# Four-axis benchtop glue dispensing robot

## Who needs it, and why
- Power and water utilities seal meter and switchgear covers by hand in their own workshops. Beads vary, and joints leak.
- They buy by tender, measure every rating at delivery, and leave repairs to their own fitters.
- 400 machines a year.

## What it must do
- Move a syringe and the work relative to each other: 400 x 400 mm flat and 100 mm vertically.
- Speeds: 500 mm/s flat, 200 mm/s vertical, 360 degrees/s turning, over one full turn.
- Carry 10 kg of work and fixture, and 2 kg at the syringe.
- Lay beads 5 to 80 mm above the work surface.
- Lean the needle by hand, up to 45 degrees, over flat work.
- Follow the outline of a 150 mm square cover with the needle turning along it.
- Return to a point within 0.1 mm.

## What it must fit
- Bench space 900 wide, 800 deep and 900 high, with all motion and leads.
- Two people lift it: 55 kg at most.
- Existing fixtures: M4 screws on a 25 mm grid, in patterns up to 150 x 150.
- 30 cc barrels, 25.4 mm outside, with Luer lock needles.
- Air up to 0.7 MPa through 6 mm tube.
- 230 V through an IEC 60320 C14 inlet, 350 W at most.
- The workshops' hand pendant, with a 9-pin D-sub plug. No computer.

## Use and safety
- Eight hours without a break, at 10 to 35 °C.
- Glue and cleaner drip on it, and must not reach mains parts.
- A stop button or power failure must not let the syringe drop.
- The workshops guard the bench.
- Wearing parts and motors in standard sizes, changed with hand tools.

---

## What has to be accelerated

I plan for 3 m/s² on the two flat axes. The table and its saddle weigh about 1.8 kg, so with the work 11.8 kg moves. The head weighs about 9.3 kg, or 11.3 kg with its payload. About 5.3 kg of that also goes up and down. These masses are estimates.

An axis that runs into its end at full speed brings 12 kg × (0.5 m/s)² / 2 = 1.5 J.

## Moving the work under a fixed bridge

| Choice | Taken | Alternative | Why it loses |
|---|---|---|---|
| Support of the head | Beam on two columns | Arm on one column | 100 N at 460 mm bends a 40 x 100 column enough to lower the arm's end by about 0.4 mm |
| Front to back | Table moves | Bridge moves | About 22 kg × 3 m/s² + 15 N friction = 81 N; the motor gives 65 N |
| Drive of X and Y | Toothed belt, 60 mm a turn | Screw of 10 mm lead | 500 mm/s needs 3000 rpm, where a stepper has little torque left |
| Drive of Z | Ball screw, 10 mm lead | The same belt | 52 N of weight × 9.55 mm = 0.50 N m, more than the 0.32 N m brake holds |

The beam is 520 long and 100 high. Its closed box limits the twist from the overhanging head. The turning axis stands 120 ahead of the columns. With the barrel's long cap set crosswise, the upright tool sweeps a radius of 129, and the nearest column corner is 133 away at the end of X.

The table is 216 x 190 x 8, with 56 M4 threads on the 25 grid.

## Four motors and what they have to push

X and Y share their parts: a NEMA 23 stepper, a 20-tooth pulley, a 15 mm wide belt, and two 15 mm rails 59 apart with four blocks. R uses the same motor through 16 and 64 teeth. Z has a NEMA 17.

| Axis | Needed | Expected at full speed | At standstill |
|---|---|---|---|
| Y | 11.8 × 3 + 15 = 50 N | 65 N | 120 N |
| X | 11.3 × 3 + 15 = 49 N | 65 N | 120 N |
| Z | 52 + 5.3 × 2 + 15 = 78 N, without its balance spring | 100 N | 280 N |
| R | 0.6 to spin up at 20 rad/s² + 0.8 while X accelerates = 1.4 N m | 3.2 N m | 4.5 N m |

The belt is set to 35 N a span. At 65 N of drive the slack side keeps 35 − 32.5 = 2.5 N. Above 70 N, as when an axis jams, it goes slack and a tooth may jump. To hold at 120 N it needs 60 N a span; whether the motor shafts bear that must be worked out before release.

Polyurethane buffers of 85 N/mm take the 1.5 J in 5.9 mm. The carriage meets the frame after 6 mm, so there is almost nothing to spare. If the motor keeps driving, the carriage hits the frame. Stiffer buffers must replace these: they need at least (1500 N mm + 120 N × 6 mm) × 2 / (6 mm)² = 123 N/mm.

## A syringe that stays up

The screw turns in two angular-contact bearings at its upper end and a small ball bearing at its tail. A spring-applied brake sits on the tail: 0.32 N m × 2π / 10 mm = 200 N. The full weight is 52 N, so it holds even with the balance spring unhooked. That spring pulls 16 to 42 N over the stroke and relieves the motor.

One rail with two blocks 69 apart guides the slide. The overhanging tool and payload load each block with about 90 N.

## Turning and leaning the needle

The shaft runs in two 6002 bearings, 68 apart between centres. The tool clamps onto its lower end against a shoulder. A cone-point screw sets its angle, so it returns to the same heading after removal.

The holder leans about a pivot 35 above the needle tip, and a screw in an arc slot locks it from 0 to 75 degrees. At 45 degrees the tip is still 4 mm lower than the holder's rest. Near 60 degrees the rest touches flat work first, so steeper angles suit only edges and side walls. Leaning to 45 degrees also moves the tip 25 mm sideways, and the program must be taught again.

The needle stands 107 off the turning axis. Work that needs every heading therefore has 400 − 2 × 107 = 186 mm each way.

## Pieces for 400 machines a year

| Pieces | Material | Process | What it asks of the shape |
|---|---|---|---|
| Base sides, cross members, front shell, Y bed, Y and beam covers, columns, beam | 6063-T6 | Extruded, sawn, machined | Screw ports and deck grooves lie in the section |
| Saddle, table, X carriage, head plates, bearing seats, tool blocks | 6061-T6 | Milled from plate or bar | Few set-ups; pockets with round corners |
| Hood, rear panel, front caps, air controller case | Steel DC01 | Laser-cut, most bent, powder coated | Constant thickness; pressed nuts for threads |
| Floor | Galvanised DX51D | Laser-cut | Flat |
| Decks, arc plate, flags | Stainless 304 | Laser-cut, some bent | Flat, or one bend |
| Column and end caps | 5052-H32 | Laser-cut | Flat |
| R shaft, spacer, spring posts | Stainless 303 | Turned | Round about one axis |
| Idler sliders | Steel S235 | Milled | Thin step under the pulley |

Extrusion suits the long pieces because most of their features keep one section over the whole length. Castings would need draft and the same machined seats.

Dowels set table, bed, columns, beam and head. Except at the bed, whose two dowels stand in separate cross members, the second dowel of a pair enters a slot, so small errors in their distance don't jam the joint.

## Leads, air and drips

The head's three leads and the air tube climb the left column and cross in a chain with a 40 mm bend. The leads end in one 15-pin plug. The leads to the R motor hang in a loop for the Z stroke. The air tube runs outside, so R must unwind after each full turn.

The mains part stays in the base; 24 V leaves it. The supply feeds three fuses: drivers, control board and stop circuit. The stop button drops two relays in series, one on each of its contacts; they cut the drivers and the glue valve and set the brake. A single relay that sticks would leave the drives live.

Each relay has a mirror contact, which closes only when its power contacts are open. After switching on and after each stop, the controller enables the drivers only once it has seen both mirror contacts closed. So the button is pressed and released once at switching on. Between stops the relays stay pulled in and can't be checked.

The decks slide under lips at their sides and front. Rubber boots cover the mains switch and inlet. A 60 mm fan draws air through slots in the floor.

## Building and repairing it

Both belt axes are finished on the bench. The base frame takes the Y axis, then its electrics. Right column, X axis and left column follow, then the head, chain and leads. Decks, rear panel and hood then close the machine; tool, syringe and air controller come last.

Eight screws free the hood, once the air tube is drawn out of its side. With its lock screw out, an idler slides 6 mm inward and the belt passes over the flanges.

The bearings of R and the screw's tail bearing are pressed in. Sliding seats could leave 0.036 mm of play, and with R's bearings 68 apart and the needle 312 below them that is 0.036 × 312 / 68 = 0.17 mm at the tip. So the box must hold a draw screw with discs and a sleeve for each size, worked with a spanner; they aren't in the model yet. At the tightest fit I estimate 19 MPa × 905 mm² × 0.15 = 2.6 kN for a bearing of R; M8 at 10 N m gives 10 / (0.2 × 0.008) = 6.3 kN. The tail bearing takes 30 MPa × 358 mm² × 0.15 = 1.6 kN; M5 at 4 N m gives 4 kN.

## Against the brief

| Target | Verdict |
|---|---|
| 400 x 400 x 100 mm | Met: 404, 404 and 104 between buffers, 2 kept free at each end |
| Linear speeds, 10 kg and 2 kg | To be tested: force margins above; the buffers must be stiffer first |
| 360 degrees/s over one turn | Missed while the needle stays on one spot: it would need 107 mm × 6.28 rad/s = 672 mm/s of X and Y, so R slows to 260. Is that enough for the buyer? If not, the needle must come within 3000 / 6.28² = 76 mm of the axis, which keeps X and Y within 3 m/s² and 500 mm/s |
| Beads 5 to 80 mm up | Met: 92 upright; from 2.3 at 45 degrees |
| 45 degree lean | Met in the middle of X, with the tip 4 mm under the rest; near the columns not at every heading, which stays open |
| 150 mm outline | Met: 186 |
| 0.1 mm return | To be tested: 15 N of friction shifts a motor by about 0.024 mm |
| Bench space | To be measured: about 750 x 690 x 782 with an upright tool and the chain at its right end; a leaning tool with its tube, and the plugs at front and rear, reach further |
| 55 kg | To be weighed: estimates give about 50 kg |
| Fixtures, barrel size, mains inlet | Met: the M4 threads span 150 x 175; the holder's bore is 25.6 for the 25.4 barrel; the inlet is a C14 |
| Pendant, no computer | Not shown yet: the 9-pin socket is there, but the workshops must give the pendant's pin assignment, and the control board needs its software |
| Air at 0.7 MPa | To be tested: regulator, valve, barrel and its adapter are ordered for at least that, the push-in fittings for 1 MPa |
| 350 W | To be measured: the supply could give 24 V × 14.6 A = 350 W, with its own losses on top, but the drives are fused at 10 A and the rest takes about 1 A. That makes 11 A × 24 V = 264 W, or 264 / 0.86 = 307 W at the inlet if the supply is 86% efficient |
| Eight hours at 35 °C | To be tested |
| Drips | To be tested |
| No drop | Holding is met: 200 N against 52 N; the short fall before the brake bites is to be tested |
| Standard parts, hand tools | Met for belts, motors and guides, which unscrew. Open for the pressed bearings until the draw screws are drawn: they would give 6.3 kN against 2.6 for the bearings of R, and 4 kN against 1.6 for the screw's tail bearing |

Three more weak spots stay open. The motors have no encoders, so lost steps go unseen until the next homing; the buyer must say whether homing before each cover is enough, or encoders must be added. A leaning holder can reach the columns near the ends of X, and only limits in the controller prevent it; they must be worked out for each lean and heading. Covers and block wipers are the only dust seals on the guides, so their wear needs a test in a workshop.

The model that follows has the needle 107 mm off the turning axis, not within 76. I hold back its release until the buyer has answered on the turning speed and the encoders, the workshops have given the pendant's pin assignment, and buffers, belt tension, draw screws and the limits for a leaning holder are settled.

design.py (build123d, millimetres) builds the pieces and their assembly, and ends with product, the parts list, where each made piece names the folder of its shop programs. Part 1 of 5:

FILE: design.py
"""Four-axis benchtop glue dispensing robot: table Y, head X, quill Z, shaft R and a hand-set tilt."""

from functools import cache
from itertools import pairwise
from math import asin, cos, pi, radians, sin, sqrt, tan

from build123d import *


UP, DOWN, RIGHT, LEFT, REAR, FRONT = (0, 0, 1), (0, 0, -1), (1, 0, 0), (-1, 0, 0), (0, 1, 0), (0, -1, 0)
BOTH = (-1, 1)

# ---------------------------------------------------------------- standard sizes
PITCH = {3: 0.5, 4: 0.7, 5: 0.8, 6: 1.0, 8: 1.25}
CORE = {3: 2.5, 4: 3.3, 5: 4.2, 6: 5.0, 8: 6.8}
CLEAR = {3: 3.4, 4: 4.5, 5: 5.5, 6: 6.6, 8: 9.0}
COUNTERBORE = {3: (6.5, 3.2), 4: (8.0, 4.4), 5: (10.0, 5.4)}  # diameter, depth
CAP_HEAD = {3: (5.5, 3, 2.5), 4: (7, 4, 3), 5: (8.5, 5, 4), 6: (10, 6, 5), 8: (13, 8, 6)}  # ISO 4762: diameter, height, key
BUTTON_HEAD = {3: (5.7, 1.65, 2), 4: (7.6, 2.2, 2.5), 5: (9.5, 2.75, 3)}  # ISO 7380
SUNK_HEAD = {4: (8.96, 2.5), 6: (13.44, 4)}  # ISO 10642: diameter, key
DRILL_POINT = 118
LEAD_IN = 0.5
EDGE_BREAK, MILLED_BREAK = 0.3, 0.2  # brushed onto the pieces that are too large for the tumbler, or cut by the chamfer mill
DOWEL_D, DOWEL_L, WASHER_T, EARTH_WASHER_T = 4, 10, 1, 0.8
PULL_DOWEL_L, FRAME_DOWEL_D, FRAME_DOWEL_L = 20, 6, 16
DOWEL_PLAY, DOWEL_RUN = 0.03, 1  # the second dowel of a pair enters a slot: so much wider than the dowel, and longer each way
CLINCH = {3: (4.2, 6.3, 1.5), 4: (5.4, 7.9, 2)}  # self-clinching nut: hole, diameter, height
STUD_D, STUD_L = 4, 12  # self-clinching earth stud
BEARINGS = {"6002": (15, 20.4, 32, 9), "708A": (8, 12.5, 22, 7), "626": (6, 10.2, 19, 6)}  # bore, inner ring, outside, width
SEAT_BORE = {"6002": 31.98, "708A": 22, "626": 18.98}  # N7 where the ring is pressed in, H7 under a cap
NEMA23_SIDE, NEMA23_HOLES, NEMA23_PILOT, NEMA23_L, NEMA23_SHAFT = 56.4, 47.14, 38.1, 54, (8, 30)
NEMA17_SIDE, NEMA17_HOLES, NEMA17_PILOT, NEMA17_L = 42.3, 31, 22, 48
MOTOR_SOCKET = 14  # from the motor's rear face
RAIL_W, RAIL_H, RAIL_PITCH = 15, 12.5, 60  # profile rail EGR15U
BLOCK_W, BLOCK_L, BLOCK_TOP, BLOCK_HOLES, BLOCK_THREAD = 34, 40, 24, 26, 6  # its block EGH15SA
SENSOR_L, SENSOR_W, SENSOR_FOOT, SENSOR_HOLES = 26, 12, 3, 19
SENSOR_SOCKET = (SENSOR_L / 2 + 8, 0, 2.25)  # where its lead is plugged in

# ---------------------------------------------------------------- base (product coordinates; y = 0 at its lower front face)
BASE_X, BASE_Z, BASE_TOP = 260, 15, 135
BASE_Y, BASE_REAR = 37, 597  # ends of the side profiles
SIDE_WEB, SIDE_BAND, SIDE_FLANGE_X, SIDE_FLANGE_T = 6, 13, 205, 8
GROOVE_Z, GROOVE_W, GROOVE_DEPTH = (38, 124), 10, 1.5
SEAM_X, DECK_Z, DECK_T, DECK_SLOT, DECK_W = 227, 131.5, 1.5, 1.8, 160  # the decks slide in grooves
DECK_X = SEAM_X + 3 - DECK_W / 2
DECK_EARTH_AT = (0, BASE_REAR, 120)
DECK_HOLES = [(s * 40, *DECK_EARTH_AT[1:]) for s in BOTH]
SIDE_PORTS = [(234, 27), (234, 124)]
FLOOR_T, FLOOR_X, FLOOR_Y = 2, 256, 6
FLOOR_Z = BASE_Z - FLOOR_T
FOOT_X, FOOT_Y = 216, (95, 545)
FLOOR_SCREW_Y = (52, 230, 410, 582)
CHIN_T, CHIN_HOLES = 4, [(s * 120, 22, BASE_Z) for s in BOTH]
SHELL_EARTH_AT, SIDE_EARTH_AT = (136, 26, BASE_Z), (FOOT_X, 564, BASE_Z + SIDE_FLANGE_T)
MEMBER_Y, MEMBER_W, MEMBER_Z, MEMBER_TOP, MEMBER_LID = (80, 490), 40, 51, 111, 7
MEMBER_PORTS = [(-12, 60), (12, 101)]
BED_SCREW_X = 55
SLOPE, CREASE_Y, NOSE_Y, KNEE_Z, SHELL_T, CAP_T = 40, 24, -28, 50, 3, 2
NOSE_Z = BASE_TOP - (CREASE_Y - NOSE_Y) * tan(radians(SLOPE))
SHELL_X = BASE_X - CAP_T
SHELL_PORTS = [(24, 128.5), (-18.5, 91), (6.5, 22)]
DECK_LAP, DECK_LEDGE, DECK_FLANGE, DECK_RELIEF = 3, 2, 69, 1.5
PANEL = Plane((0, CREASE_Y, BASE_TOP), RIGHT, (0, -sin(radians(SLOPE)), cos(radians(SLOPE))))  # the sloped strip
BUTTON_ROW = [PANEL.from_local_coords((41 + 56.5 * k, -27.5, 0)) for k in range(4)]
BUTTONS, STOP_AT = [BUTTON_ROW[k] for k in (0, 1, 3)], BUTTON_ROW[2]
BUTTON_HOLE = 22.3
SOCKET_AT, SOCKET_HOLES, SOCKET_CUT = (-5, 0, 35), 25, (19.6, 11.4)  # D-sub 9
ROCKER_AT, ROCKER_CUT, ROCKER_POCKET = (165, 0, 36), (30, 22), 12
REAR_T = 1.5
REAR_Y = BASE_REAR + REAR_T
FAN_AT, FAN_SIDE, FAN_T, FAN_HOLES = (-120, REAR_Y, 68), 60, 25, 50
REAR_EARTH_AT = (135, REAR_Y, 80)
INLET_AT, INLET_CUT = (170, REAR_Y, 55), (27.4, 31.4)  # IEC 60320 C14 with fuse drawer
SERIAL_AT, VALVE_SOCKET_AT, ROUND_SOCKET_HOLE = (95, REAR_Y, 40), (-205, REAR_Y, 70), 16.2
SUPPLY_AT, SUPPLY_SIZE, SUPPLY_HOLES = (142, 310, BASE_Z), (115, 215, 30), (50, 150)
DRIVER_AT = {"Z": (-160, 410, BASE_Z), "R": (-160, 280, BASE_Z), "Y": (-60, 410, BASE_Z), "X": (-60, 280, BASE_Z)}
DRIVER_HOLES, RELAY_AT, RELAY_HOLES, EARTH_AT = 112, (35, 300, BASE_Z), 60, (140, 540, FLOOR_Z)
SECOND_RELAY_AT = (35, 375, BASE_Z)  # in series with the first, so that one may stick
FUSES_AT, FUSE_HOLES, FUSE_PITCH, FUSES_H = (35, 228, BASE_Z), 52, 13, 22
BAR_AT, BAR_HOLES, BAR_WAYS, BAR_PITCH, BAR_H = (140, 445, BASE_Z), 84, 7, 9, 12  # earth bar
BOOT_L, BOOT_T, BOOT_LIP, BOOT_GRIP = 36, 2, 5, 0.7  # from the panel's face
STANDOFF_L, BOARD_SIZE, BOARD_T, BOARD_HOLES = 10, (140, 100), 1.6, (130, 90)
BOARD_AT = (-130, 160, FLOOR_Z + STANDOFF_L)
BOARD_PLUGS = {  # middle of each connector on the control board
    "Z driver": (-48, 43), "R driver": (-30, 43), "Y driver": (-12, 43), "X driver": (6, 43), "stop": (28, 43), "power": (48, 43),
    "head": (-50, 14), "X home": (-48, -6), "Y home": (-48, -20),
    "fan": (-50, -43), "valve": (-35, -43), "start": (-14, -43), "pause": (-2, -43), "home": (10, -43), "pendant": (30, -43), "serial": (49, -43),
}

# ---------------------------------------------------------------- belt axes X and Y (x along the travel, z up from the rail seats)
TRAVEL, OVERRUN, AXIS_HALF = 400, 2, 260
RAIL_Y, RAIL_L, RAIL_SCREWS = 29.5, 518, 9
WEB_T, LAND = 8, 0.5
RIB_Y, RIB_TOP, RIB_HALF = (17, 22.5), 2.5, 198  # the ribs' milled flanks are the rails' datum
CARRIAGE_L, CARRIAGE_TOP, BLOCK_X = 104, 34, 31
MOTOR_X, IDLER_X = 230, -226
BELT_TEETH, BELT_PITCH, BELT_Z, BELT_W, BELT_T, BELT_SQUEEZE = 20, 3, 5, 15, 1.2, 0.2
BELT_R = BELT_TEETH * BELT_PITCH / (2 * pi) - 0.38
SLIDER_X, SLIDER_W, SLIDER_Z, SLIDER_TOP, SLIDER_LOCK_X = (-258, -219), 18, -2, 3, -245
SLIDER_PLAY, TAKE_UP = 2, 1.5  # how far the idler slackens and tightens the belt, which is set to 35 N a span
SLIDER_FREE = 6  # with its lock screw out it goes so far, and the belt passes over the flanges
JACK_AT = (SLIDER_X[0], 0, 6.5)  # the tension screw: on X reached through the left column, on Y with the front end block off
CLAMP_L, CLAMP_Z, CLAMP_TOP, CLAMP_BACK, CLAMP_PLATE_T = 16, 3.5, 29, 20.5, 3.5
CLAMP_X = (MOTOR_X + IDLER_X) / 2  # clamp and flag stay equally clear of both pulleys
CLAMP_HOLES = [(s * 5, CLAMP_BACK, 25) for s in BOTH]
KEY_WAY_TOP = 27  # a way for the key to these screws, so that the belt comes off under the carriage
CLAMP_SCREW_Y = 15.5
HOME_AT, FLAG_T, FLAG_L, FLAG_DROP, FLAG_FOOT = (-198, -1.2, LAND), 1, 14, 17, 11
FLAG_HOLES = [(s * 3.5, -7) for s in BOTH]
# 12 kg at 500 mm/s bring 1.5 J. A buffer of 85 N/mm takes that in its stroke; the carriage then meets the frame, with flag and clamp still 1.5 off the pulleys.
BUFFER_D, BUFFER_L, BUFFER_STUD, BUFFER_Z = 15, 15, 8, 29
BUFFER_SEAT = AXIS_HALF - BUFFER_L - TRAVEL / 2 - OVERRUN  # floor of the notch in each end of a carriage
AXIS_CUTS = {  # x0, x1, y0, y1, corner radius
    "slider": (-AXIS_HALF - 3, SLIDER_X[1] + SLIDER_FREE + 1, -SLIDER_W / 2 - 0.05, SLIDER_W / 2 + 0.05, 3.5),
    "axle": (IDLER_X - TAKE_UP - 4, IDLER_X + SLIDER_FREE + 4, -4, 4, 3.5),
    "lead": (-175, -157, -5.2, 2.8, 3.5),
}

# ---------------------------------------------------------------- Y module and table (axis coordinates)
BED_HALF, BED_Y, BED_WALL, BED_TOP = (BASE_REAR - BASE_Y) / 2, 68, 5, 22
Y_AXIS = Location(Plane((0, (BASE_Y + BASE_REAR) / 2, MEMBER_TOP + WEB_T), REAR, UP))
Y_SHOWN = -172
COVER_SKIRT, COVER_EDGE, COVER_CROWN, COVER_T = 33, 47, 51, 2.5
COVER_PORTS, END_CAP_T = [(s * 62, 43) for s in BOTH], 3
END_BLOCK_HOLES, END_BLOCK_TOP = [(s * 50, 27) for s in BOTH], 38
END_BLOCK_BOLTS = [((AXIS_HALF + BED_HALF) / 2, s * 20) for s in BOTH]
WING_IN, WING_OUT, WING_ROOT, WING_TOP, SADDLE_PAD = 70, 81, 31, 54, 56
TABLE_L, TABLE_W, TABLE_T, TABLE_R, TABLE_GRID, TABLE_LINE = 190, 216, 8, 1, 25, (1, 0.5)
TABLE_SCREWS = [(a * 35, b * (WING_IN + WING_OUT) / 2) for a in BOTH for b in BOTH]
TABLE_DOWELS = [(0, b * (WING_IN + WING_OUT) / 2) for b in BOTH]
TABLE_ROWS = [TABLE_GRID * (k - 3.5) for k in range(8)]
BED_DOWELS = [(y - Y_AXIS.position.Y, 44, -WEB_T) for y in MEMBER_Y]  # they set Y square to the cross members

# ---------------------------------------------------------------- bridge
COLUMN_W, COLUMN_Y, COLUMN_REAR, COLUMN_WALL, COLUMN_CHEEK, COLUMN_CAP_T, BRIDGE_TOP = 40, 430, 530, 4, 8, 3, 595
COLUMN_X = BASE_X + COLUMN_W
COLUMN_BOLT_Y, COLUMN_PORTS = (450, 510), [(277, 437), (293, 468)]  # the caps' screws stand clear of the chain
COLUMN_DOWELS = [(BASE_X, (COLUMN_Y + COLUMN_REAR) / 2, z) for z in GROOVE_Z]  # they hold the columns upright
COLUMN_KEY_D = 14  # ways to the column's bolts, closed by plugs
RISER_D, RISER_LOW, RISER_HIGH = 30, (452, 80), (501, 542)  # cable holes in the left column
AIR_SLOT = (510, 424, 13, 44)  # y, z, width, length
BEAM_H, BEAM_DEPTH, BEAM_WALL, BEAM_LIP, BEAM_LIP_T = 100, 63, 4, 26, 2.5  # the lips leave slots of 11, too narrow for a finger
X_AXIS = Location(Plane((0, COLUMN_REAR - BEAM_DEPTH, BRIDGE_TOP - BEAM_H / 2), RIGHT, FRONT))
X_SHOWN = 5
BEAM_PORTS = [(s * 40, z) for s in BOTH for z in (-14, -53)]
BEAM_DOWELS = [(AXIS_HALF, s * 42, (LAND - WEB_T) / 2) for s in BOTH]
BEAM_NOTCH, BEAM_EXIT = (190, 31), (-212, -172, 22)  # motor notch; cable slot
MOTOR_COVER_X, MOTOR_COVER_HALF, MOTOR_COVER_T = (176, 288), 36, 1.5
MOTOR_COVER_HOLES = [(x, s * 20) for x in (183, 281) for s in BOTH]
FASCIA_X, FASCIA_Z, FASCIA_FACE, FASCIA_T, FASCIA_LINE = 289, COLUMN_REAR - BEAM_DEPTH - COLUMN_Y, 45, 2.5, 33
FASCIA_HOLES = [(a * 284, b * 15) for a in BOTH for b in BOTH]
ARM_IN, ARM_OUT, ARM_TOP, ARM_HALF = 52, 62, 59, 45  # arms of the X carriage
LIP_GAP = 1.5
LIP_GROOVES = [(s * (BEAM_H / 2 - BEAM_LIP_T - LIP_GAP), s * (BEAM_H / 2 + LIP_GAP)) for s in BOTH]
ARM_SCREWS = [(a * 38, b * (ARM_IN + ARM_OUT) / 2) for a in BOTH for b in BOTH]
ARM_DOWELS = [(0, b * (ARM_IN + ARM_OUT) / 2) for b in BOTH]

# ---------------------------------------------------------------- cable chain
LINK, LINK_R, LINK_HALF, LINK_INSIDE, LINK_TURN, LINK_PIN = 25, 9, 18, 13, 36, 6
CHAIN_X, CHAIN_Y, CHAIN_Z = -125, RISER_HIGH[0], BRIDGE_TOP + LINK_R + 1
LINKS_LYING, LINKS_LOWER, LINKS_BENT, LINKS_UPPER = 9, 5, 5, 5
CHAIN_TURNS = [0] * (LINKS_LYING + LINKS_LOWER) + [LINK_TURN] * LINKS_BENT + [0] * LINKS_UPPER
CHAIN_HEADINGS = [sum(CHAIN_TURNS[:k + 1]) for k in range(len(CHAIN_TURNS))]
CHAIN_PINS = [(CHAIN_X + LINK * sum(cos(radians(a)) for a in CHAIN_HEADINGS[:k]), CHAIN_Y, CHAIN_Z + LINK * sum(sin(radians(a)) for a in CHAIN_HEADINGS[:k]))
              for k in range(len(CHAIN_TURNS) + 1)]
CHAIN_END_L, CHAIN_END_HOLES = 35, [(24, s * 7) for s in BOTH]

# ---------------------------------------------------------------- head (origin: middle of the back plate's front face, at the hood's lower edge)
BACK_T, HOOD_Z = 10, 462
SHAFT_X, SHAFT_Y = -21, -88  # the shaft stands over the carriage's middle, and so far ahead of the columns that the upright tool turns clear of them
HEAD = Pos(X_SHOWN - SHAFT_X, X_AXIS.position.Y - ARM_TOP - BACK_T, HOOD_Z)
HOOD_HALF, HOOD_FRONT, HOOD_REAR, HOOD_H, HOOD_T, HOOD_R = 69, -126, 11, 320, 1.5, 15
HOOD_IN, HOOD_PLAY = HOOD_HALF - HOOD_T, 0.3  # play on each side of the back plate and the sole
PEAK_REAR, PEAK_Z = 66, 243  # the hood's rear peak, over the cable entry
HOOD_SCREW_Z = [8 + 79 * k for k in range(4)]
AIR_EXIT, AIR_EXIT_D = (-HOOD_HALF, -56, 241), 10
BACK_HALF, BACK_Z, BACK_TOP, TENON = HOOD_IN - HOOD_PLAY, 1, 317, 1
BACK_TAPER, BACK_TAPER_Z = 1.5, 255  # it leads the hood on, and spares its welded top
CARRIAGE_Z = X_AXIS.position.Z - HOOD_Z
HEAD_SOCKET_AT, HEAD_SOCKET_HOLES, HEAD_SOCKET_CUT, HEAD_PLUG = (-12, BACK_T, 292), 33.3, (12, 27), (17, 40, 38)  # D-sub 15, upright
AIR_ENTRY = (-36, BACK_T, 292)
Z_DOWN, Z_UP, Z_BUFFER_L, LONG_BUFFER_L = 95, 9, 6, 22  # stroke to the buffers: the needle passes the table's face by 10, and spares the Y cover
Z_RAIL_L, Z_RAIL_Z, Z_RAIL_SCREWS, Z_BLOCKS = 230, 127, 4, (128, 197)
Z_DATUM_PINS, Z_DATUM_PROUD = [(SHAFT_X - (RAIL_W + DOWEL_D) / 2, 0, Z_RAIL_Z + s * 90) for s in BOTH], 3.5  # the rail is pushed against them
SLIDE_X, SLIDE_Z, SLIDE_T = (-65, 14), (108, 227), 8
SLIDE_FRONT = -BLOCK_TOP - SLIDE_T
SCREW_X, SCREW_Y, SCREW_D, SCREW_LEAD = 36, -23, 12, 10
SOLE_T, SOLE_HOLES, SOLE_BUFFER = 10, (-46, 18), (-46, -55)
SOLE_TOP = BACK_Z + SOLE_T
SOLE_DOWEL = (-14, TENON, BACK_Z + SOLE_T / 2)
BRAKE_D, BRAKE_L, BRAKE_PCD, BRAKE_BORE, BRAKE_FLAT = 39, 14, 33, 8, 3.5  # on the ball screw's tail
BRAKE_HOLES = [(SCREW_X + BRAKE_PCD / 2 * sin(radians(120 * k)), SCREW_Y + BRAKE_PCD / 2 * cos(radians(120 * k))) for k in range(3)]
THRUST_Z, THRUST_TOP, THRUST_HALF, THRUST_FRONT, THRUST_CAP_T = 202, 219, 20, -42, 3
THRUST_PROUD = 0.3  # the bearings stand out of their seat, so that the cap clamps them
THRUST_FACE = THRUST_TOP + THRUST_PROUD
THRUST_HOLES = [(SCREW_X + s * 13, BACK_T, (THRUST_Z + THRUST_TOP) / 2) for s in BOTH]
THRUST_DOWEL = (SCREW_X, TENON, (THRUST_Z + THRUST_TOP) / 2)
THRUST_CAP_HOLES = [(SCREW_X + s * 15.5, SCREW_Y) for s in BOTH]
THRUST_GROOVE_X = (SCREW_X - THRUST_HALF - 4, SCREW_X + THRUST_HALF + 4)
THRUST_ROOM = 0.3  # under the block, which lies against the upper flank of its groove
SPACER_D, SPACER_BORE, SPACER_L, COUPLING_Z, COUPLING_L = 12, 8.1, 3, 230, 25
SHELF_Z, SHELF_T, SHELF_X, SHELF_FRONT = 258, 8, (-46, 59), -46  # plate of the Z motor
SHELF_HOLES = [(x, BACK_T, SHELF_Z + SHELF_T / 2) for x in (-30, 12)]
SHELF_DOWELS, SHELF_SEAT = [(x, 0, SHELF_Z + SHELF_T / 2) for x in (28, -40)], DOWEL_L / 2 + 1
SHELF_BUFFER, SHELF_LEAD, SHELF_LEAD_D = (-38, -28), (0, -12), 14  # the hole passes a plug
SEAT_T, SEAT_Z, SEAT_HALF, SEAT_FRONT = 12, (112, 177), 32, (SHAFT_Y - 23, SHAFT_Y - 33)  # lower and upper
SEAT_TOP = SEAT_Z[1] + SEAT_T
SEAT_HOLES = [[(SHAFT_X + s * 24, -BLOCK_TOP, z + SEAT_T / 2) for s in BOTH] for z in SEAT_Z]
SEAT_DOWELS = [(SHAFT_X, SLIDE_FRONT + TENON, z + SEAT_T / 2) for z in SEAT_Z]  # with the grooves they bring both bores in line
SEAT_ARM, MOTOR_RECESS, MOTOR_WEB, MOTOR_PLAY = (18, 65, -6), (3, -58.5), 5, 2
NUT_HOLES = [(SCREW_X + a * 16 * cos(radians(30)), SCREW_Y + b * 16 * sin(radians(30))) for a in BOTH for b in BOTH]  # flange of a 1210 ball nut, PCD 32
R_TEETH, R_PITCH, R_CENTRES, R_BELT_W = (16, 64), 3, 55.2, 9  # 3GT belt, 240 long
R_MOTOR_X = SHAFT_X + R_CENTRES
R_PULLEY_L, R_TOOTH_Z = 23, (4, 14)
R_FLAG_Z, R_FLAG_T, R_FLAG_R, R_HOME_REACH = SEAT_TOP + R_PULLEY_L, 2, 29, 20  # the switch stands on two pillars
Z_FLAG_AT, R_HOME_AT = (3, -BLOCK_TOP, 153), (SHAFT_X, SLIDE_FRONT - R_HOME_REACH, R_FLAG_Z + R_FLAG_T / 2)
Z_HOME_AT = (Z_FLAG_AT[0], 0, Z_FLAG_AT[2] + FLAG_L / 2 + Z_UP - 3)  # it trips 3 before the buffer
CLIP_T, CLIP_W, CLIP_FOOT = 1, 8, 2
LOOP_CLIP, LEAD_CLIP = (9, 13, 4), (3.2, 8, 3)  # P-clips: bore, reach from the screw, thread
LOOP_POST_AT, LOOP_POST_L, LOOP_CLIP_AT = (-47, 0, 276), 100, (-47, SLIDE_FRONT, 152)  # both ends of the R leads' loop
LEAD_CLIPS = [(4, 0, z) for z in (100, 40)]  # they hold the brake's lead
POSTS, POST_D, POST_L, POST_GROOVE = [(-60, 0, 311), (-60, -BLOCK_TOP, 118)], 8, 16, BLOCK_TOP / 2
POST_THREAD, POST_STUD, POST_RELIEF, POST_NECK, POST_GROOVE_W, POST_SLOT = 5, 7, 3.8, 5, 1.5, (1, 1.5)
SPRING_D, SPRING_WIRE, SPRING_COILS, SPRING_FREE = 13, 1.4, 100, 160  # close-wound, with about 9 N of initial tension; free inside the hooks
SPRING_L = POSTS[0][2] - POSTS[1][2] - POST_D
BRACKET_X, BRACKET_T, BRACKET_Z = (-2, 42), 2, 172
BRACKET_TOP = CHAIN_PINS[-1][2] - LINK_R - 1 - HOOD_Z
BRACKET_HOLES = [(x, BACK_T, 182) for x in (14, 34)]

# ---------------------------------------------------------------- R shaft and tool (origin: lower end of the shaft)
SHAFT_END, R_SHOWN = -64, -30
# R's home is the middle of its turn: the syringe is at the front left, under its tube, and the needle reaches the whole table.
# Z is homed first, then R, then X. Before R seeks its flag, it turns back from the side of home that the controller last stored.
# A tilted holder is kept off the columns by limits in the controller.
R_HOME = -70
TOOL = HEAD * Pos(SHAFT_X, SHAFT_Y, SHAFT_END) * Rot(0, 0, R_SHOWN)
SHAFT_D, JOURNAL_D, WAIST_D, SHAFT_THREAD, SHAFT_FLAT = 17, 15, 14.6, 12, 6.5
SHOULDER_Z = SEAT_Z[0] - SHAFT_END
WAIST_Z = (SHOULDER_Z + 10, SEAT_TOP - SHAFT_END - 10)
JOURNAL_TOP, RELIEF = R_FLAG_Z - SHAFT_END + R_FLAG_T / 2, (10.4, 2)
FLAT_Z, SHAFT_NUT_H = JOURNAL_TOP - 10, 6
SHAFT_L = JOURNAL_TOP + R_FLAG_T + 2 * SHAFT_NUT_H
HUB_HALF, HUB_FRONT, HUB_REAR, HUB_Z, HUB_TOP, HUB_SLIT = 24, -33, 25, 6, 41, 1
HUB_BORE, HUB_FIT, HUB_MIDDLE = 15, 0.02, (HUB_Z + HUB_TOP) / 2  # the block stops on the shaft's shoulder
HUB_BOLTS = [(16, HUB_REAR, HUB_MIDDLE + s * 8.5) for s in BOTH]
DIMPLE_AT, DIMPLE_D, DIMPLE_PILOT = ((HUB_FIT - HUB_BORE) / 2, 0, HUB_MIDDLE), 5, 2  # a cone-point screw seats in it and clocks the tool
HANGER_T, HANGER_Z = 6, -58
HANGER_HOLES = [(s * 16, HUB_FRONT - HANGER_T, z) for s in BOTH for z in (12, 35)]
ARC_T, ARC_R, ARC_LEFT, ARC_BOTTOM, ARC_CORNER = 5, 78, -37, -107, 22
ARC_Y = HUB_FRONT - HANGER_T - ARC_T
ARC_HOLES = [(s * 11, ARC_Y, -40) for s in BOTH]
ARC_DOWELS = [(x, ARC_Y + ARC_T, z + s * 12) for s, (x, _, z) in zip(BOTH, ARC_HOLES)]
PIVOT_X, PIVOT_Z, PIVOT_D, HOLDER_PITCH, TILT, SLOT_W = 45, -97, 6, 19, 75, 5.5
SLOT_R, PIVOT_GAP = 3 * HOLDER_PITCH, 0.7  # a wave washer presses in the gap under the pivot's head
HOLDER_T, HOLDER_Z, HOLDER_TOP, HOLDER_HALF, HOLDER_FOOT = 8, -106, -35, 19, 10
SWING_Y, HOLDER_Y = ARC_Y - HOLDER_T, ARC_Y - 2 * HOLDER_T
HOLDER_HOLES = [(PIVOT_X, HOLDER_Y, PIVOT_Z + k * HOLDER_PITCH) for k in range(4)]
RING_T, REST_T, BARREL_Y, RING_BORE, REST_BORE = 11, 10, -97, 25.6, 10.1
REST_CONE = 16  # a seat of 90 degrees centres the barrel's nose
RING_HOLES = [(PIVOT_X + s * 11, HOLDER_Y + HOLDER_T / 2) for s in BOTH]
REST_HOLES = [(PIVOT_X + s * 6, HOLDER_Y + HOLDER_T / 2) for s in BOTH]
BARREL_D, BARREL_BORE, BARREL_L, BARREL_H, NEEDLE_L, ADAPTER_TOP = 25.4, 22.6, 118.5, 105, 26, 130  # 30 cc barrel with Luer lock
SYRINGE = TOOL * Pos(PIVOT_X, BARREL_Y, HOLDER_Z) * Rot(0, 0, 40)

# ---------------------------------------------------------------- air controller (origin: foot of its front face)
BOX_HALF, BOX_DEPTH, BOX_H, BOX_T, CRADLE_HALF, CRADLE_H, CRADLE_LIP = 30.5, 170, 226, 1.5, 42.5, 78, 12
BOX = Pos(-COLUMN_X - CRADLE_HALF, 402, 146)
GAUGE_AT, VACUUM_AT, OUTLET_AT, REGULATOR_AT = (0, 0, 189), (-14, 0, 149), (14, 0, 149), (0, 0, 112)
TIMER_AT, MODE_AT, SWITCH_AT, SWITCH_CUT = (0, 0, 71), (0, 0, 47), (0, 0, 25), (22, 9)
AIR_IN_AT, BOX_SOCKET_AT = (0, BOX_DEPTH, 185), (0, BOX_DEPTH, 30)
VALVE_AT, VALVE_HOLES = (BOX_T - BOX_HALF, 105, 140), 20
MODULE_AT, MODULE_HOLES = (BOX_T - BOX_HALF, 95, 45), 44
LID_HOLES = [(BOX_HALF, y, z) for y in (9.5, BOX_DEPTH - 9.5) for z in (88, 203)]
BOX_FEET = [(0, y, 0) for y in (35, 135)]
STEADY_AT, STEADY_L = (-CRADLE_HALF, 9, 45), 14  # the tip of a screw in the cradle's wall steadies the case
BAND_WING = 24
BAND_PLAY = 0.5  # between the column and each leg of the band, before coating
BAND_Z = (BOX.position.Z - BOX_T, BOX.position.Z + CRADLE_H)
BAND_HOLES = [(BOX_T - BASE_X, y, z) for y in (440, 520) for z in (151, 218)]
WING_HOLES = [(BOX_T - COLUMN_X, y, z) for y in (COLUMN_Y - 14, COLUMN_REAR + 14) for z in (160, 208)]


# ================================================================ drawing aids
def stand(at, way=UP, along=None):
    """A place whose z axis points this way."""
    return Location(Plane(at, x_dir=along, z_dir=way) if along else Plane(at, z_dir=way))


def moved(point, way, by=1):
    return Vector(point) + Vector(way) * by


def seen(frame, point):
    """A point of that frame, in the product's coordinates."""
    return (frame * Pos(point)).position


def square(side, x=0, y=0, other=None):
    return [(x + a * side / 2, y + b * (other or side) / 2) for a in BOTH for b in BOTH]


def row(count, middle=0):
    return [middle + RAIL_PITCH * (k - (count - 1) / 2) for k in range(count)]


def outline(*corners):
    """A polygon; a corner's third number is its radius."""
    with BuildSketch() as shape:
        Polygon(*[c[:2] for c in corners], align=None)
        for x, y, *radius in corners:
            if radius:
                fillet(shape.vertices().sort_by_distance((x, y, 0))[0], radius[0])
    return shape.sketch


def mirrored(*corners):
    """A polygon from its right half."""
    return outline(*corners, *[(-x, *rest) for x, *rest in reversed(corners)])


def panel(x0, x1, y0, y1, radius=None):
    return outline(*[(*c, radius) if radius else c for c in ((x0, y0), (x1, y0), (x1, y1), (x0, y1))])


def folded(corners, t, radius):
    """Section of a sheet that lies left of the line through these corners, with square bends."""
    points = [Vector(c) for c in corners]
    lefts = [Vector(a.Y - b.Y, b.X - a.X).normalized() * t for a, b in pairwise(points)]
    near, far = [], []
    for p, before, after in zip(points, [Vector(), *lefts], [*lefts, Vector()]):
        turn, q = before.cross(after).Z, p + before + after
        near.append((p.X, p.Y, radius + t * (turn > 0)) if turn else (p.X, p.Y))
        far.append((q.X, q.Y, radius + t * (turn < 0)) if turn else (q.X, q.Y))
    return outline(*near, *reversed(far))


def along_x(sketch, x0, x1, mode=Mode.ADD):
    """Extrudes a sketch drawn in (y, z)."""
    extrude(Plane.YZ.offset(x0) * sketch, x1 - x0, dir=RIGHT, mode=mode)


def along_y(sketch, y0, y1, mode=Mode.ADD):
    """Extrudes a sketch drawn in (x, z)."""
    extrude(Plane.XZ.offset(-y0) * sketch, y1 - y0, dir=REAR, mode=mode)


def along_z(sketch, z0, z1, mode=Mode.ADD):
    """Extrudes a sketch drawn in (x, y)."""
    extrude(Plane.XY.offset(z0) * sketch, z1 - z0, dir=UP, mode=mode)


def block(x0, x1, y0, y1, z0, z1, mode=Mode.ADD):
    with Locations(((x0 + x1) / 2, (y0 + y1) / 2, (z0 + z1) / 2)):
        Box(abs(x1 - x0), abs(y1 - y0), abs(z1 - z0), mode=mode)


@cache
def turned(*corners):
    """A round body about z, from the (radius, z) corners of its half section."""
    with BuildPart() as body:
        revolve(Plane.XZ * outline(*corners), Axis.Z)
    return body.part


def rod(d, z0, z1, bore=0):
    return turned((bore / 2, z0), (d / 2, z0), (d / 2, z1), (bore / 2, z1))


def hexagon(flats, z0, z1, mode=Mode.ADD):
    with BuildSketch() as shape:
        RegularPolygon(flats / 2, 6, major_radius=False)
    along_z(shape.sketch, z0, z1, mode)


def pattern(body, points, way=UP, mode=Mode.ADD):
    with Locations(*[stand(p, way) for p in points]):
        add(body, mode=mode)


def sink(points, way, *steps):
    """Holes that open toward way, from the (diameter, depth) corners of their wall."""
    wall = [(d / 2, -depth) for d, depth in steps]
    pattern(turned((0, 0), *wall, *([(0, wall[-1][1])] if wall[-1][0] else [])), points, way, Mode.SUBTRACT)


def drill(points, way, d, depth):
    sink(points, way, (d, 0), (d, depth))


def point_of(d):
    return d / 2 / tan(radians(DRILL_POINT / 2))


def blind(points, way, d, depth):
    sink(points, way, (d, 0), (d, depth), (0, depth + point_of(d)))


def tap(points, way, m, depth):
    """Blind threads, drilled two pitches deeper."""
    floor = depth + 2 * PITCH[m]
    sink(points, way, (m, 0), (m, depth), (CORE[m], depth), (CORE[m], floor), (0, floor + point_of(CORE[m])))


def tap_through(points, way, m, depth):
    drill(points, way, m, depth)


def counterbore(points, way, m, depth):
    d, deep = COUNTERBORE[m]
    sink(points, way, (d, 0), (d, deep), (CLEAR[m], deep), (CLEAR[m], depth))


def countersink(points, way, m, depth):
    d = SUNK_HEAD[m][0]
    sink(points, way, (d, 0), (CLEAR[m], (d - CLEAR[m]) / 2), (CLEAR[m], depth))


def dowel_hole(points, way, depth):
    sink(points, way, (DOWEL_D, 0), (DOWEL_D, depth), (DOWEL_D - 0.2, depth), (DOWEL_D - 0.2, depth + 1), (0, depth + 1 + point_of(DOWEL_D - 0.2)))


def dowel_slot(pair, way, depth, d=DOWEL_D):
    """The slot for the second dowel of a pair. It points at the first, so that their distance may vary."""
    first, second = map(Vector, pair)
    r = (d + DOWEL_PLAY) / 2
    extrude(Plane(second, first - second, way) * slot(-r - DOWEL_RUN, r + DOWEL_RUN, -r, r, r), -depth, mode=Mode.SUBTRACT)


def bearing_seat(at, way, name, passage, depth, count=1, proud=0):
    d, width = SEAT_BORE[name], count * BEARINGS[name][3] - proud
    sink([at], way, (d + 2 * LEAD_IN, 0), (d, LEAD_IN), (d, width), (passage, width), (passage, depth))


def pilot_bore(at, way, d, depth):
    sink([at], way, (d + 2 * LEAD_IN, 0), (d, LEAD_IN), (d, depth))


def break_rim(sheet, t):
    """Breaks the outline and the windows of a sheet piece on both of its faces."""
    def sharp(edge):
        first, second = [face.normal_at(edge @ 0.5) for face in sheet.faces() if edge in face.edges()]
        return first.dot(second) < 0.5

    chamfer([edge for edge in sheet.edges() if edge.length > 3 * t and not edge.is_closed and sharp(edge)], EDGE_BREAK)


def break_ends(bar, plane, size=EDGE_BREAK):
    """Breaks the outline of a prism's two end faces, which lie along that plane."""
    chamfer([edge for face in bar.faces().filter_by(plane) for edge in face.outer_wire().edges()], size)


def screw_ports(m, wall, *ports):
    """Screw ports of a profile, at the thread's core size: (x, y, angle toward which the port is open); its root lies behind."""
    for x, y, angle in ports:
        with Locations(Location((x, y), angle)):
            Circle(r := CORE[m] / 2 + wall)
            Rectangle(1.5 * r, 2 * r, align=(Align.MAX, Align.CENTER))
            Circle(CORE[m] / 2, mode=Mode.SUBTRACT)
            Rectangle(r + 0.2, CORE[m] / 2, align=(Align.MIN, Align.CENTER), mode=Mode.SUBTRACT)


def opening(at, size, radius):
    return at[0] - size[0] / 2, at[0] + size[0] / 2, at[2] - size[1] / 2, at[2] + size[1] / 2, radius


def window(at, size, radius=1):
    return panel(*opening(at, size, radius))


def slot(x0, x1, y0, y1, _):
    """A slot with round ends that fills these bounds."""
    with BuildSketch() as shape:
        with Locations(((x0 + x1) / 2, (y0 + y1) / 2)):
            SlotOverall(max(x1 - x0, y1 - y0), min(x1 - x0, y1 - y0), rotation=90 * (y1 - y0 > x1 - x0))
    return shape.sketch


def socket_screws(at):
    return [moved(at, RIGHT, s * SOCKET_HOLES / 2) for s in BOTH]


def sensor_holes(at, along):
    return [moved(at, along, s * SENSOR_HOLES / 2) for s in BOTH]


# ================================================================ base
def side_section():
    band, web, under = BASE_X - SIDE_BAND, BASE_X - SIDE_WEB, DECK_Z - 3.5
    with BuildSketch() as section:
        add(outline((BASE_X, BASE_Z, 2), (BASE_X, BASE_TOP, 3), (SEAM_X, BASE_TOP), (SEAM_X, DECK_Z + DECK_SLOT), (SEAM_X + 3.5, DECK_Z + DECK_SLOT),
                    (SEAM_X + 3.5, DECK_Z), (SEAM_X - 7, DECK_Z), (SEAM_X - 7, under, 1), (band, under, 2), (band, GROOVE_Z[1] - 10, 2),
                    (web, GROOVE_Z[1] - 10, 1),
                    (web, GROOVE_Z[0] + 10, 1), (band, GROOVE_Z[0] + 10, 2), (band, BASE_Z + SIDE_FLANGE_T, 2),
                    (SIDE_FLANGE_X, BASE_Z + SIDE_FLANGE_T, 2), (SIDE_FLANGE_X, BASE_Z, 1)))
        with Locations(*[(BASE_X, z) for z in GROOVE_Z]):
            Rectangle(2 * GROOVE_DEPTH, GROOVE_W, mode=Mode.SUBTRACT)
        screw_ports(5, 2.5, (*SIDE_PORTS[0], 90), (*SIDE_PORTS[1], -90))
    return section.sketch


@cache
def make_side_right():
    with BuildPart() as side:
        along_y(side_section(), BASE_Y, BASE_REAR)
        break_ends(side.part, Plane.XZ)
        for y, way in ((BASE_Y, FRONT), (BASE_REAR, REAR)):
            tap_through([(x, y, z) for x, z in SIDE_PORTS], way, 5, 13)
        tap_through([(BASE_X - GROOVE_DEPTH, y, z) for y in COLUMN_BOLT_Y for z in GROOVE_Z], RIGHT, 8, SIDE_BAND - GROOVE_DEPTH + 1.5)
        drill(COLUMN_DOWELS, RIGHT, FRAME_DOWEL_D, SIDE_BAND + 1.5)
        countersink([(BASE_X, y + dy, z) for y in MEMBER_Y for dy, z in MEMBER_PORTS], RIGHT, 6, SIDE_WEB)
        tap_through([(FOOT_X, y, BASE_Z) for y in FOOT_Y], DOWN, 8, SIDE_FLANGE_T)
        tap_through([(FOOT_X, y, BASE_Z) for y in (*FLOOR_SCREW_Y, SIDE_EARTH_AT[1])], DOWN, 4, SIDE_FLANGE_T)
    return side.part


def make_side_left():
    with BuildPart() as side:
        mirror(make_side_right(), Plane.YZ)
        drill([(-BASE_X, *RISER_LOW)], LEFT, RISER_D + 5, SIDE_WEB)  # room for the grommet's lip
    return side.part


def member_section():
    half = MEMBER_W / 2
    with BuildSketch() as section:
        add(outside := panel(-half, half, MEMBER_Z, MEMBER_TOP, 2))
        add(panel(4 - half, half - 4, MEMBER_Z + 4, MEMBER_TOP - MEMBER_LID, 2), mode=Mode.SUBTRACT)
        screw_ports(6, 3.5, (*MEMBER_PORTS[0], 45), (*MEMBER_PORTS[1], -135))
        add(outside, mode=Mode.INTERSECT)
    return section.sketch


MEMBER_DOWEL = (seen(Y_AXIS, BED_DOWELS[0]).X, 0, MEMBER_TOP)


def make_cross_member():
    half = BASE_X - SIDE_WEB
    with BuildPart() as member:
        along_x(member_section(), -half, half)
        for s in BOTH:
            tap_through([(s * half, y, z) for y, z in MEMBER_PORTS], (s, 0, 0), 6, 16)
        tap_through([(s * BED_SCREW_X, 0, MEMBER_TOP) for s in BOTH], UP, 5, MEMBER_LID)
        drill([MEMBER_DOWEL], UP, DOWEL_D, MEMBER_LID)
        drill([(0, seen(Y_AXIS, (SLIDER_LOCK_X, 0, 0)).Y - MEMBER_Y[0], MEMBER_TOP)], UP, 9, MEMBER_LID)  # room under the idler's lock screw
    return member.part


def shell_corners(rear):
    return [(rear, BASE_TOP), (CREASE_Y, BASE_TOP, 4), (NOSE_Y, NOSE_Z, 6), (0, KNEE_Z, 1), (0, BASE_Z, 4), (rear, BASE_Z)]


def shell_section():
    with BuildSketch() as room:
        add(outline(*[c[:2] for c in shell_corners(BASE_Y + 10)]))
        offset(amount=-SHELL_T, kind=Kind.INTERSECTION)
        add(panel(0, BASE_Y + 10, BASE_Z, BASE_Z + CHIN_T), mode=Mode.SUBTRACT)
    with BuildSketch() as section:
        add(outside := outline(*shell_corners(BASE_Y)))
        add(room.sketch, mode=Mode.SUBTRACT)
        add(panel(BASE_Y - DECK_LAP - 3, BASE_Y, DECK_Z - DECK_LEDGE, BASE_TOP))  # a groove carries and covers the decks' front edges
        add(panel(BASE_Y - DECK_LAP - 0.5, BASE_Y, DECK_Z, DECK_Z + DECK_SLOT), mode=Mode.SUBTRACT)
        screw_ports(4, 2.5, *[(*port, angle) for port, angle in zip(SHELL_PORTS, (-70, 0, 45))])
        add(outside, mode=Mode.INTERSECT)
    return section.sketch


def make_front_shell():
    with BuildPart() as shell:
        along_x(shell_section(), -SHELL_X, SHELL_X)
        for s in BOTH:
            tap_through([(s * SHELL_X, y, z) for y, z in SHELL_PORTS], (s, 0, 0), 4, 10)
        drill(BUTTON_ROW, PANEL.z_dir, BUTTON_HOLE, SHELL_T)
        along_y(window(SOCKET_AT, SOCKET_CUT, 2.5), 0, SHELL_T, Mode.SUBTRACT)
        along_y(window(ROCKER_AT, ROCKER_CUT, 2.5), 0, ROCKER_POCKET, Mode.SUBTRACT)
        drill(socket_screws(SOCKET_AT), FRONT, 3.2, SHELL_T)
        tap_through(CHIN_HOLES, DOWN, 4, CHIN_T)
        drill([SHELL_EARTH_AT], DOWN, STUD_D, CHIN_T)
    return shell.part


@cache
def make_front_cap_right():
    bend = BASE_Y - 2 * CAP_T
    with BuildPart() as cap:
        along_x(outline(*shell_corners(bend)), SHELL_X, BASE_X)
        along_z(folded([(BASE_X, bend - 1), (BASE_X, BASE_Y), (SEAM_X - 1, BASE_Y)], CAP_T, CAP_T), BASE_Z + 5, DECK_Z - DECK_LEDGE - 0.5)
        drill([(BASE_X, y, z) for y, z in SHELL_PORTS], RIGHT, CLEAR[4], CAP_T)
        drill([(x, BASE_Y, z) for x, z in SIDE_PORTS], REAR, CLEAR[5], CAP_T)
    return cap.part


def make_front_cap_left():
    with BuildPart() as cap:
        mirror(make_front_cap_right(), Plane.YZ)
    return cap.part


def make_deck():
    top, bend = DECK_Z + DECK_T, BASE_REAR - 2 * DECK_T
    with BuildPart() as deck:
        block(-DECK_W / 2, DECK_W / 2, BASE_Y - DECK_LAP, BASE_REAR, DECK_Z, top)
        block(-DECK_FLANGE - DECK_RELIEF, DECK_FLANGE + DECK_RELIEF, bend, BASE_REAR, DECK_Z, top, Mode.SUBTRACT)
        along_x(folded([(BASE_REAR, 113), (BASE_REAR, top), (bend - 1, top)], DECK_T, DECK_T), -DECK_FLANGE, DECK_FLANGE)
        drill(DECK_HOLES, REAR, CLINCH[3][0], DECK_T)
        drill([DECK_EARTH_AT], REAR, STUD_D, DECK_T)
    return deck.part


FLOOR_SCREWS = [(s * FOOT_X, y, FLOOR_Z) for s in BOTH for y in FLOOR_SCREW_Y]
FEET = [(s * FOOT_X, y, FLOOR_Z) for s in BOTH for y in FOOT_Y]
SUPPLY_SCREWS = [(x, y, FLOOR_Z) for x, y in square(SUPPLY_HOLES[0], *SUPPLY_AT[:2], SUPPLY_HOLES[1])]
DRIVER_SCREWS = [moved(at, REAR, s * DRIVER_HOLES / 2) for at in DRIVER_AT.values() for s in BOTH]
FITTING_SCREWS = [moved(at, way, s * pitch / 2) for at, way, pitch in ((RELAY_AT, REAR, RELAY_HOLES), (SECOND_RELAY_AT, REAR, RELAY_HOLES), (FUSES_AT, RIGHT, FUSE_HOLES), (BAR_AT, RIGHT, BAR_HOLES))
                  for s in BOTH]
STANDOFFS = [(x, y, FLOOR_Z) for x, y in square(BOARD_HOLES[0], *BOARD_AT[:2], BOARD_HOLES[1])]
REAR_SCREWS = [(s * x, REAR_Y, z) for s in BOTH for x, z in SIDE_PORTS]
DECK_SCREWS = [(s * DECK_X + x, REAR_Y, z) for s in BOTH for x, _, z in DECK_HOLES]
FAN_SCREWS = [(x, REAR_Y, z) for x, z in square(FAN_HOLES, FAN_AT[0], FAN_AT[2])]


def make_floor():
    with BuildSketch() as vents:  # air inlet
        with Locations((100, 150)), GridLocations(12, 0, 13, 1):
            SlotOverall(60, 4, rotation=90)
    with BuildPart() as floor:
        along_z(panel(-FLOOR_X, FLOOR_X, FLOOR_Y, BASE_REAR, 3), FLOOR_Z, BASE_Z)
        along_z(vents.sketch, FLOOR_Z, BASE_Z, Mode.SUBTRACT)
        drill(FLOOR_SCREWS + SUPPLY_SCREWS + [moved(p, DOWN, FLOOR_T) for p in CHIN_HOLES], DOWN, CLEAR[4], FLOOR_T)
        drill(FEET, DOWN, CLEAR[8], FLOOR_T)
        drill(STANDOFFS, DOWN, 4.2, FLOOR_T)
        drill([EARTH_AT], DOWN, STUD_D, FLOOR_T)
        drill(DRIVER_SCREWS + FITTING_SCREWS, UP, CLINCH[4][0], FLOOR_T)
    return floor.part


def plain_rear_panel():
    with BuildSketch() as grille:
        for k in range(-3, 4):
            with Locations((FAN_AT[0] + 7 * k, FAN_AT[2])):
                SlotOverall(round(2 * sqrt(28 ** 2 - (7 * k) ** 2)), 4, rotation=90)
    with BuildPart() as rear:
        along_y(panel(-BASE_X, BASE_X, FLOOR_Z, BASE_TOP, 3), BASE_REAR, REAR_Y)
        for cut in (grille.sketch, window(INLET_AT, INLET_CUT), window(SERIAL_AT, SOCKET_CUT, 2)):
            along_y(cut, BASE_REAR, REAR_Y, Mode.SUBTRACT)
        drill(REAR_SCREWS, REAR, CLEAR[5], REAR_T)
        drill(DECK_SCREWS, REAR, CLEAR[3], REAR_T)
        drill(FAN_SCREWS, REAR, CLEAR[4], REAR_T)
        drill(socket_screws(SERIAL_AT), REAR, 3.2, REAR_T)
        drill([REAR_EARTH_AT], REAR, STUD_D, REAR_T)
        drill([VALVE_SOCKET_AT], REAR, ROUND_SOCKET_HOLE, REAR_T)
    return rear.part


def make_rear_panel():
    with BuildPart() as rear:
        add(plain_rear_panel())
        break_rim(rear.part, REAR_T)
    return rear.part


def make_control_board():
    with BuildPart() as board:
        with BuildSketch():
            Rectangle(*BOARD_SIZE)
            with GridLocations(*BOARD_HOLES, 2, 2):
                Circle(1.6, mode=Mode.SUBTRACT)
        extrude(amount=BOARD_T)
    return board.part


# ================================================================ parts that both belt axes share
RAIL_HOLES = [(x, s * RAIL_Y) for s in BOTH for x in row(RAIL_SCREWS)]
BLOCK_SCREWS = [(a * BLOCK_X, b * RAIL_Y + c * BLOCK_HOLES / 2, CARRIAGE_TOP) for a in BOTH for b in BOTH for c in BOTH]
RAIL_SEATS = [sorted((s * (RAIL_Y - RAIL_W / 2), s * (RAIL_Y + RAIL_W / 2 + 1))) for s in BOTH]  # the inner edge is the rail's datum
RIBS = [(RIB_Y[1], LAND), (RIB_Y[1], RIB_TOP), (RIB_Y[0], RIB_TOP, 0.5), (RIB_Y[0], LAND, 0.4)]
CLAMP_POCKET = (CLAMP_X - CLAMP_L / 2 - 0.1, CLAMP_X + CLAMP_L / 2 + 0.1, 2.5, 27, 2.5)
KEY_WAY = (CLAMP_X - 7.5, CLAMP_X + 7.5, 18, WING_OUT + 6, 4.5)

BUFFER_NOTCHES = [(*sorted((s * BUFFER_SEAT, s * (CARRIAGE_L / 2 + 14))), -11, 11, 4.5) for s in BOTH]
BED_SCREWS = [(y - Y_AXIS.position.Y, s * BED_SCREW_X, LAND) for y in MEMBER_Y for s in BOTH]


def machine_axis(half):
    """Rail seats, motor seat, idler pocket and home switch holes in the web of a belt axis."""
    for y0, y1 in RAIL_SEATS:
        block(-half, half, y0, y1, 0, RIB_TOP, Mode.SUBTRACT)
    for s in BOTH:
        block(s * RIB_HALF, s * half, -RAIL_Y, RAIL_Y, LAND, RIB_TOP, Mode.SUBTRACT)
    tap_through([(x, y, LAND) for x, y in RAIL_HOLES + square(NEMA23_HOLES, MOTOR_X)], UP, 4, WEB_T + LAND)
    drill([(MOTOR_X, 0, LAND)], UP, NEMA23_PILOT + 0.1, WEB_T + LAND)
    along_z(panel(*AXIS_CUTS["slider"]), SLIDER_Z, LAND, Mode.SUBTRACT)
    along_z(panel(*AXIS_CUTS["axle"]), -WEB_T, LAND, Mode.SUBTRACT)
    along_z(panel(*AXIS_CUTS["lead"]), -WEB_T, LAND, Mode.SUBTRACT)
    tap_through([(SLIDER_LOCK_X, 0, SLIDER_Z)], UP, 5, WEB_T + SLIDER_Z)
    tap_through(sensor_holes(HOME_AT, RIGHT), UP, 3, WEB_T + LAND)


def machine_carriage():
    """Holes for the guide blocks, belt clamp and home flag in a carriage, and the notches for the buffers."""
    for notch in BUFFER_NOTCHES:
        along_z(panel(*notch), BLOCK_TOP, CARRIAGE_TOP, Mode.SUBTRACT)
    counterbore(BLOCK_SCREWS, UP, 4, CARRIAGE_TOP - BLOCK_TOP)
    along_z(panel(*CLAMP_POCKET), BLOCK_TOP, CLAMP_TOP, Mode.SUBTRACT)
    along_z(panel(*KEY_WAY), BLOCK_TOP, KEY_WAY_TOP, Mode.SUBTRACT)
    countersink([(CLAMP_X, CLAMP_SCREW_Y, CARRIAGE_TOP)], UP, 4, CARRIAGE_TOP - CLAMP_TOP)
    tap_through([(CLAMP_X + x, HOME_AT[1] + y, CARRIAGE_TOP) for x, y in FLAG_HOLES], UP, 3, CARRIAGE_TOP - BLOCK_TOP)


SLIDER_STEP, SLIDER_HEEL = SLIDER_X[0] + 6, 11
SLIDER_SLOT = (SLIDER_LOCK_X - SLIDER_PLAY - CLEAR[5] / 2, SLIDER_LOCK_X + TAKE_UP + CLEAR[5] / 2, -CLEAR[5] / 2, CLEAR[5] / 2, CLEAR[5] / 2)


def make_idler_slider():
    with BuildPart() as slider:
        along_z(panel(*SLIDER_X, -SLIDER_W / 2, SLIDER_W / 2, 3), SLIDER_Z, SLIDER_HEEL)
        block(SLIDER_STEP, SLIDER_X[1], -SLIDER_W, SLIDER_W, SLIDER_TOP, SLIDER_HEEL, Mode.SUBTRACT)
        along_z(slot(*SLIDER_SLOT), SLIDER_Z, SLIDER_TOP, Mode.SUBTRACT)
        tap_through([(IDLER_X, 0, SLIDER_TOP)], UP, 5, SLIDER_TOP - SLIDER_Z)
        tap_through([JACK_AT], LEFT, 4, SLIDER_STEP - SLIDER_X[0])
    return slider.part


CLAMP_HEEL = BELT_Z + BELT_W + 0.5
CLAMP_GROOVES = [(x - 1, x + 1, CLAMP_Z - 2, CLAMP_HEEL + 1, 1) for x in (BELT_PITCH * (k - 2) for k in range(5))]  # they take five teeth of the belt


def make_belt_clamp():
    with BuildPart() as clamp:
        block(-CLAMP_L / 2, CLAMP_L / 2, BELT_R, CLAMP_BACK, CLAMP_Z, CLAMP_TOP)
        block(-CLAMP_L / 2, CLAMP_L / 2, BELT_R, BELT_R + BELT_T - BELT_SQUEEZE, CLAMP_Z, CLAMP_HEEL, Mode.SUBTRACT)
        drill(CLAMP_HOLES, REAR, CLEAR[3], CLAMP_BACK - BELT_R)
        tap([(0, CLAMP_SCREW_Y, CLAMP_TOP)], UP, 4, 9)
    return clamp.part


def make_clamp_plate():
    with BuildPart() as plate:
        block(-CLAMP_L / 2, CLAMP_L / 2, BELT_R - CLAMP_PLATE_T, BELT_R, CLAMP_Z, CLAMP_TOP)
        for groove in CLAMP_GROOVES:
            along_y(slot(*groove), BELT_R - BELT_T, BELT_R, Mode.SUBTRACT)
        tap_through([(x, BELT_R, z) for x, _, z in CLAMP_HOLES], REAR, 3, CLAMP_PLATE_T)
    return plate.part


def make_home_flag():
    with BuildPart() as flag:
        along_x(folded([(FLAG_T / 2, -FLAG_DROP), (FLAG_T / 2, 0), (-FLAG_FOOT, 0)], FLAG_T, FLAG_T), -FLAG_L / 2, FLAG_L / 2)
        drill([(x, y, 0) for x, y in FLAG_HOLES], UP, CLEAR[3], FLAG_T)
    return flag.part


# ================================================================ Y module
def bed_section():
    ledge, lip = DECK_Z - Y_AXIS.position.Z, BASE_TOP - Y_AXIS.position.Z
    return mirrored((BED_Y, -WEB_T, 1), (BED_Y, ledge - 3.5, 1), (BED_Y + 8, ledge - 3.5, 1), (BED_Y + 8, ledge), (BED_Y + 1, ledge),
                    (BED_Y + 1, ledge + DECK_SLOT),
                    (BED_Y + 4, ledge + DECK_SLOT), (BED_Y + 4, lip), (BED_Y, lip), (BED_Y, BED_TOP, 1), (BED_Y - BED_WALL, BED_TOP, 1),
                    (BED_Y - BED_WALL, LAND, 0.4), *RIBS)


def make_y_bed():
    with BuildPart() as bed:
        along_x(bed_section(), -BED_HALF, BED_HALF)
        machine_axis(BED_HALF)
        drill(BED_SCREWS, UP, CLEAR[5], WEB_T + LAND)
        drill(BED_DOWELS, DOWN, DOWEL_D, WEB_T + LAND)
        tap_through([(s * x, y, LAND) for s in BOTH for x, y in END_BLOCK_BOLTS], UP, 5, WEB_T + LAND)
    return bed.part


def make_end_block():
    half = BED_Y - BED_WALL - 0.5
    with BuildPart() as end:
        block(AXIS_HALF, BED_HALF, -half, half, LAND, END_BLOCK_TOP)
        counterbore([(x, y, END_BLOCK_TOP) for x, y in END_BLOCK_BOLTS], UP, 5, END_BLOCK_TOP - LAND)
        tap([(BED_HALF, y, z) for y, z in END_BLOCK_HOLES], RIGHT, 4, 9)
        tap([(AXIS_HALF, 0, BUFFER_Z)], LEFT, 4, BUFFER_STUD + 2)
    return end.part


def crowned(foot, inset=0):
    """The outline of the Y cover, or of the room inside it."""
    half = BED_Y - inset
    with BuildSketch() as shape:
        with BuildLine():
            Polyline((-half, COVER_EDGE - inset), (-half, foot), (half, foot), (half, COVER_EDGE - inset))
            ThreePointArc((half, COVER_EDGE - inset), (0, COVER_CROWN - inset), (-half, COVER_EDGE - inset))
        make_face()
        fillet(shape.vertices().group_by(Axis.Y)[-1], 1.5)
    return shape.sketch


def y_cover_section():
    with BuildSketch() as section:
        add(outside := crowned(COVER_SKIRT))
        add(crowned(COVER_SKIRT, COVER_T), mode=Mode.SUBTRACT)
        with Locations(*COVER_PORTS):
            RectangleRounded(9, 7.7, 0.8)
        screw_ports(3, 2.5, *[(*port, -90) for port in COVER_PORTS])
        add(outside, mode=Mode.INTERSECT)
    return section.sketch


def make_y_cover():
    with BuildPart() as cover:
        along_x(y_cover_section(), -BED_HALF, BED_HALF)
        for s in BOTH:
            tap_through([(s * BED_HALF, y, z) for y, z in COVER_PORTS], (s, 0, 0), 3, 9)
    return cover.part


def make_end_cap():
    face = BED_HALF + END_CAP_T
    with BuildPart() as cap:
        along_x(crowned(BASE_TOP - Y_AXIS.position.Z), BED_HALF, face)
        drill([(face, y, z) for y, z in COVER_PORTS], RIGHT, CLEAR[3], END_CAP_T)
        drill([(face, y, z) for y, z in END_BLOCK_HOLES], RIGHT, CLEAR[4], END_CAP_T)
    return cap.part
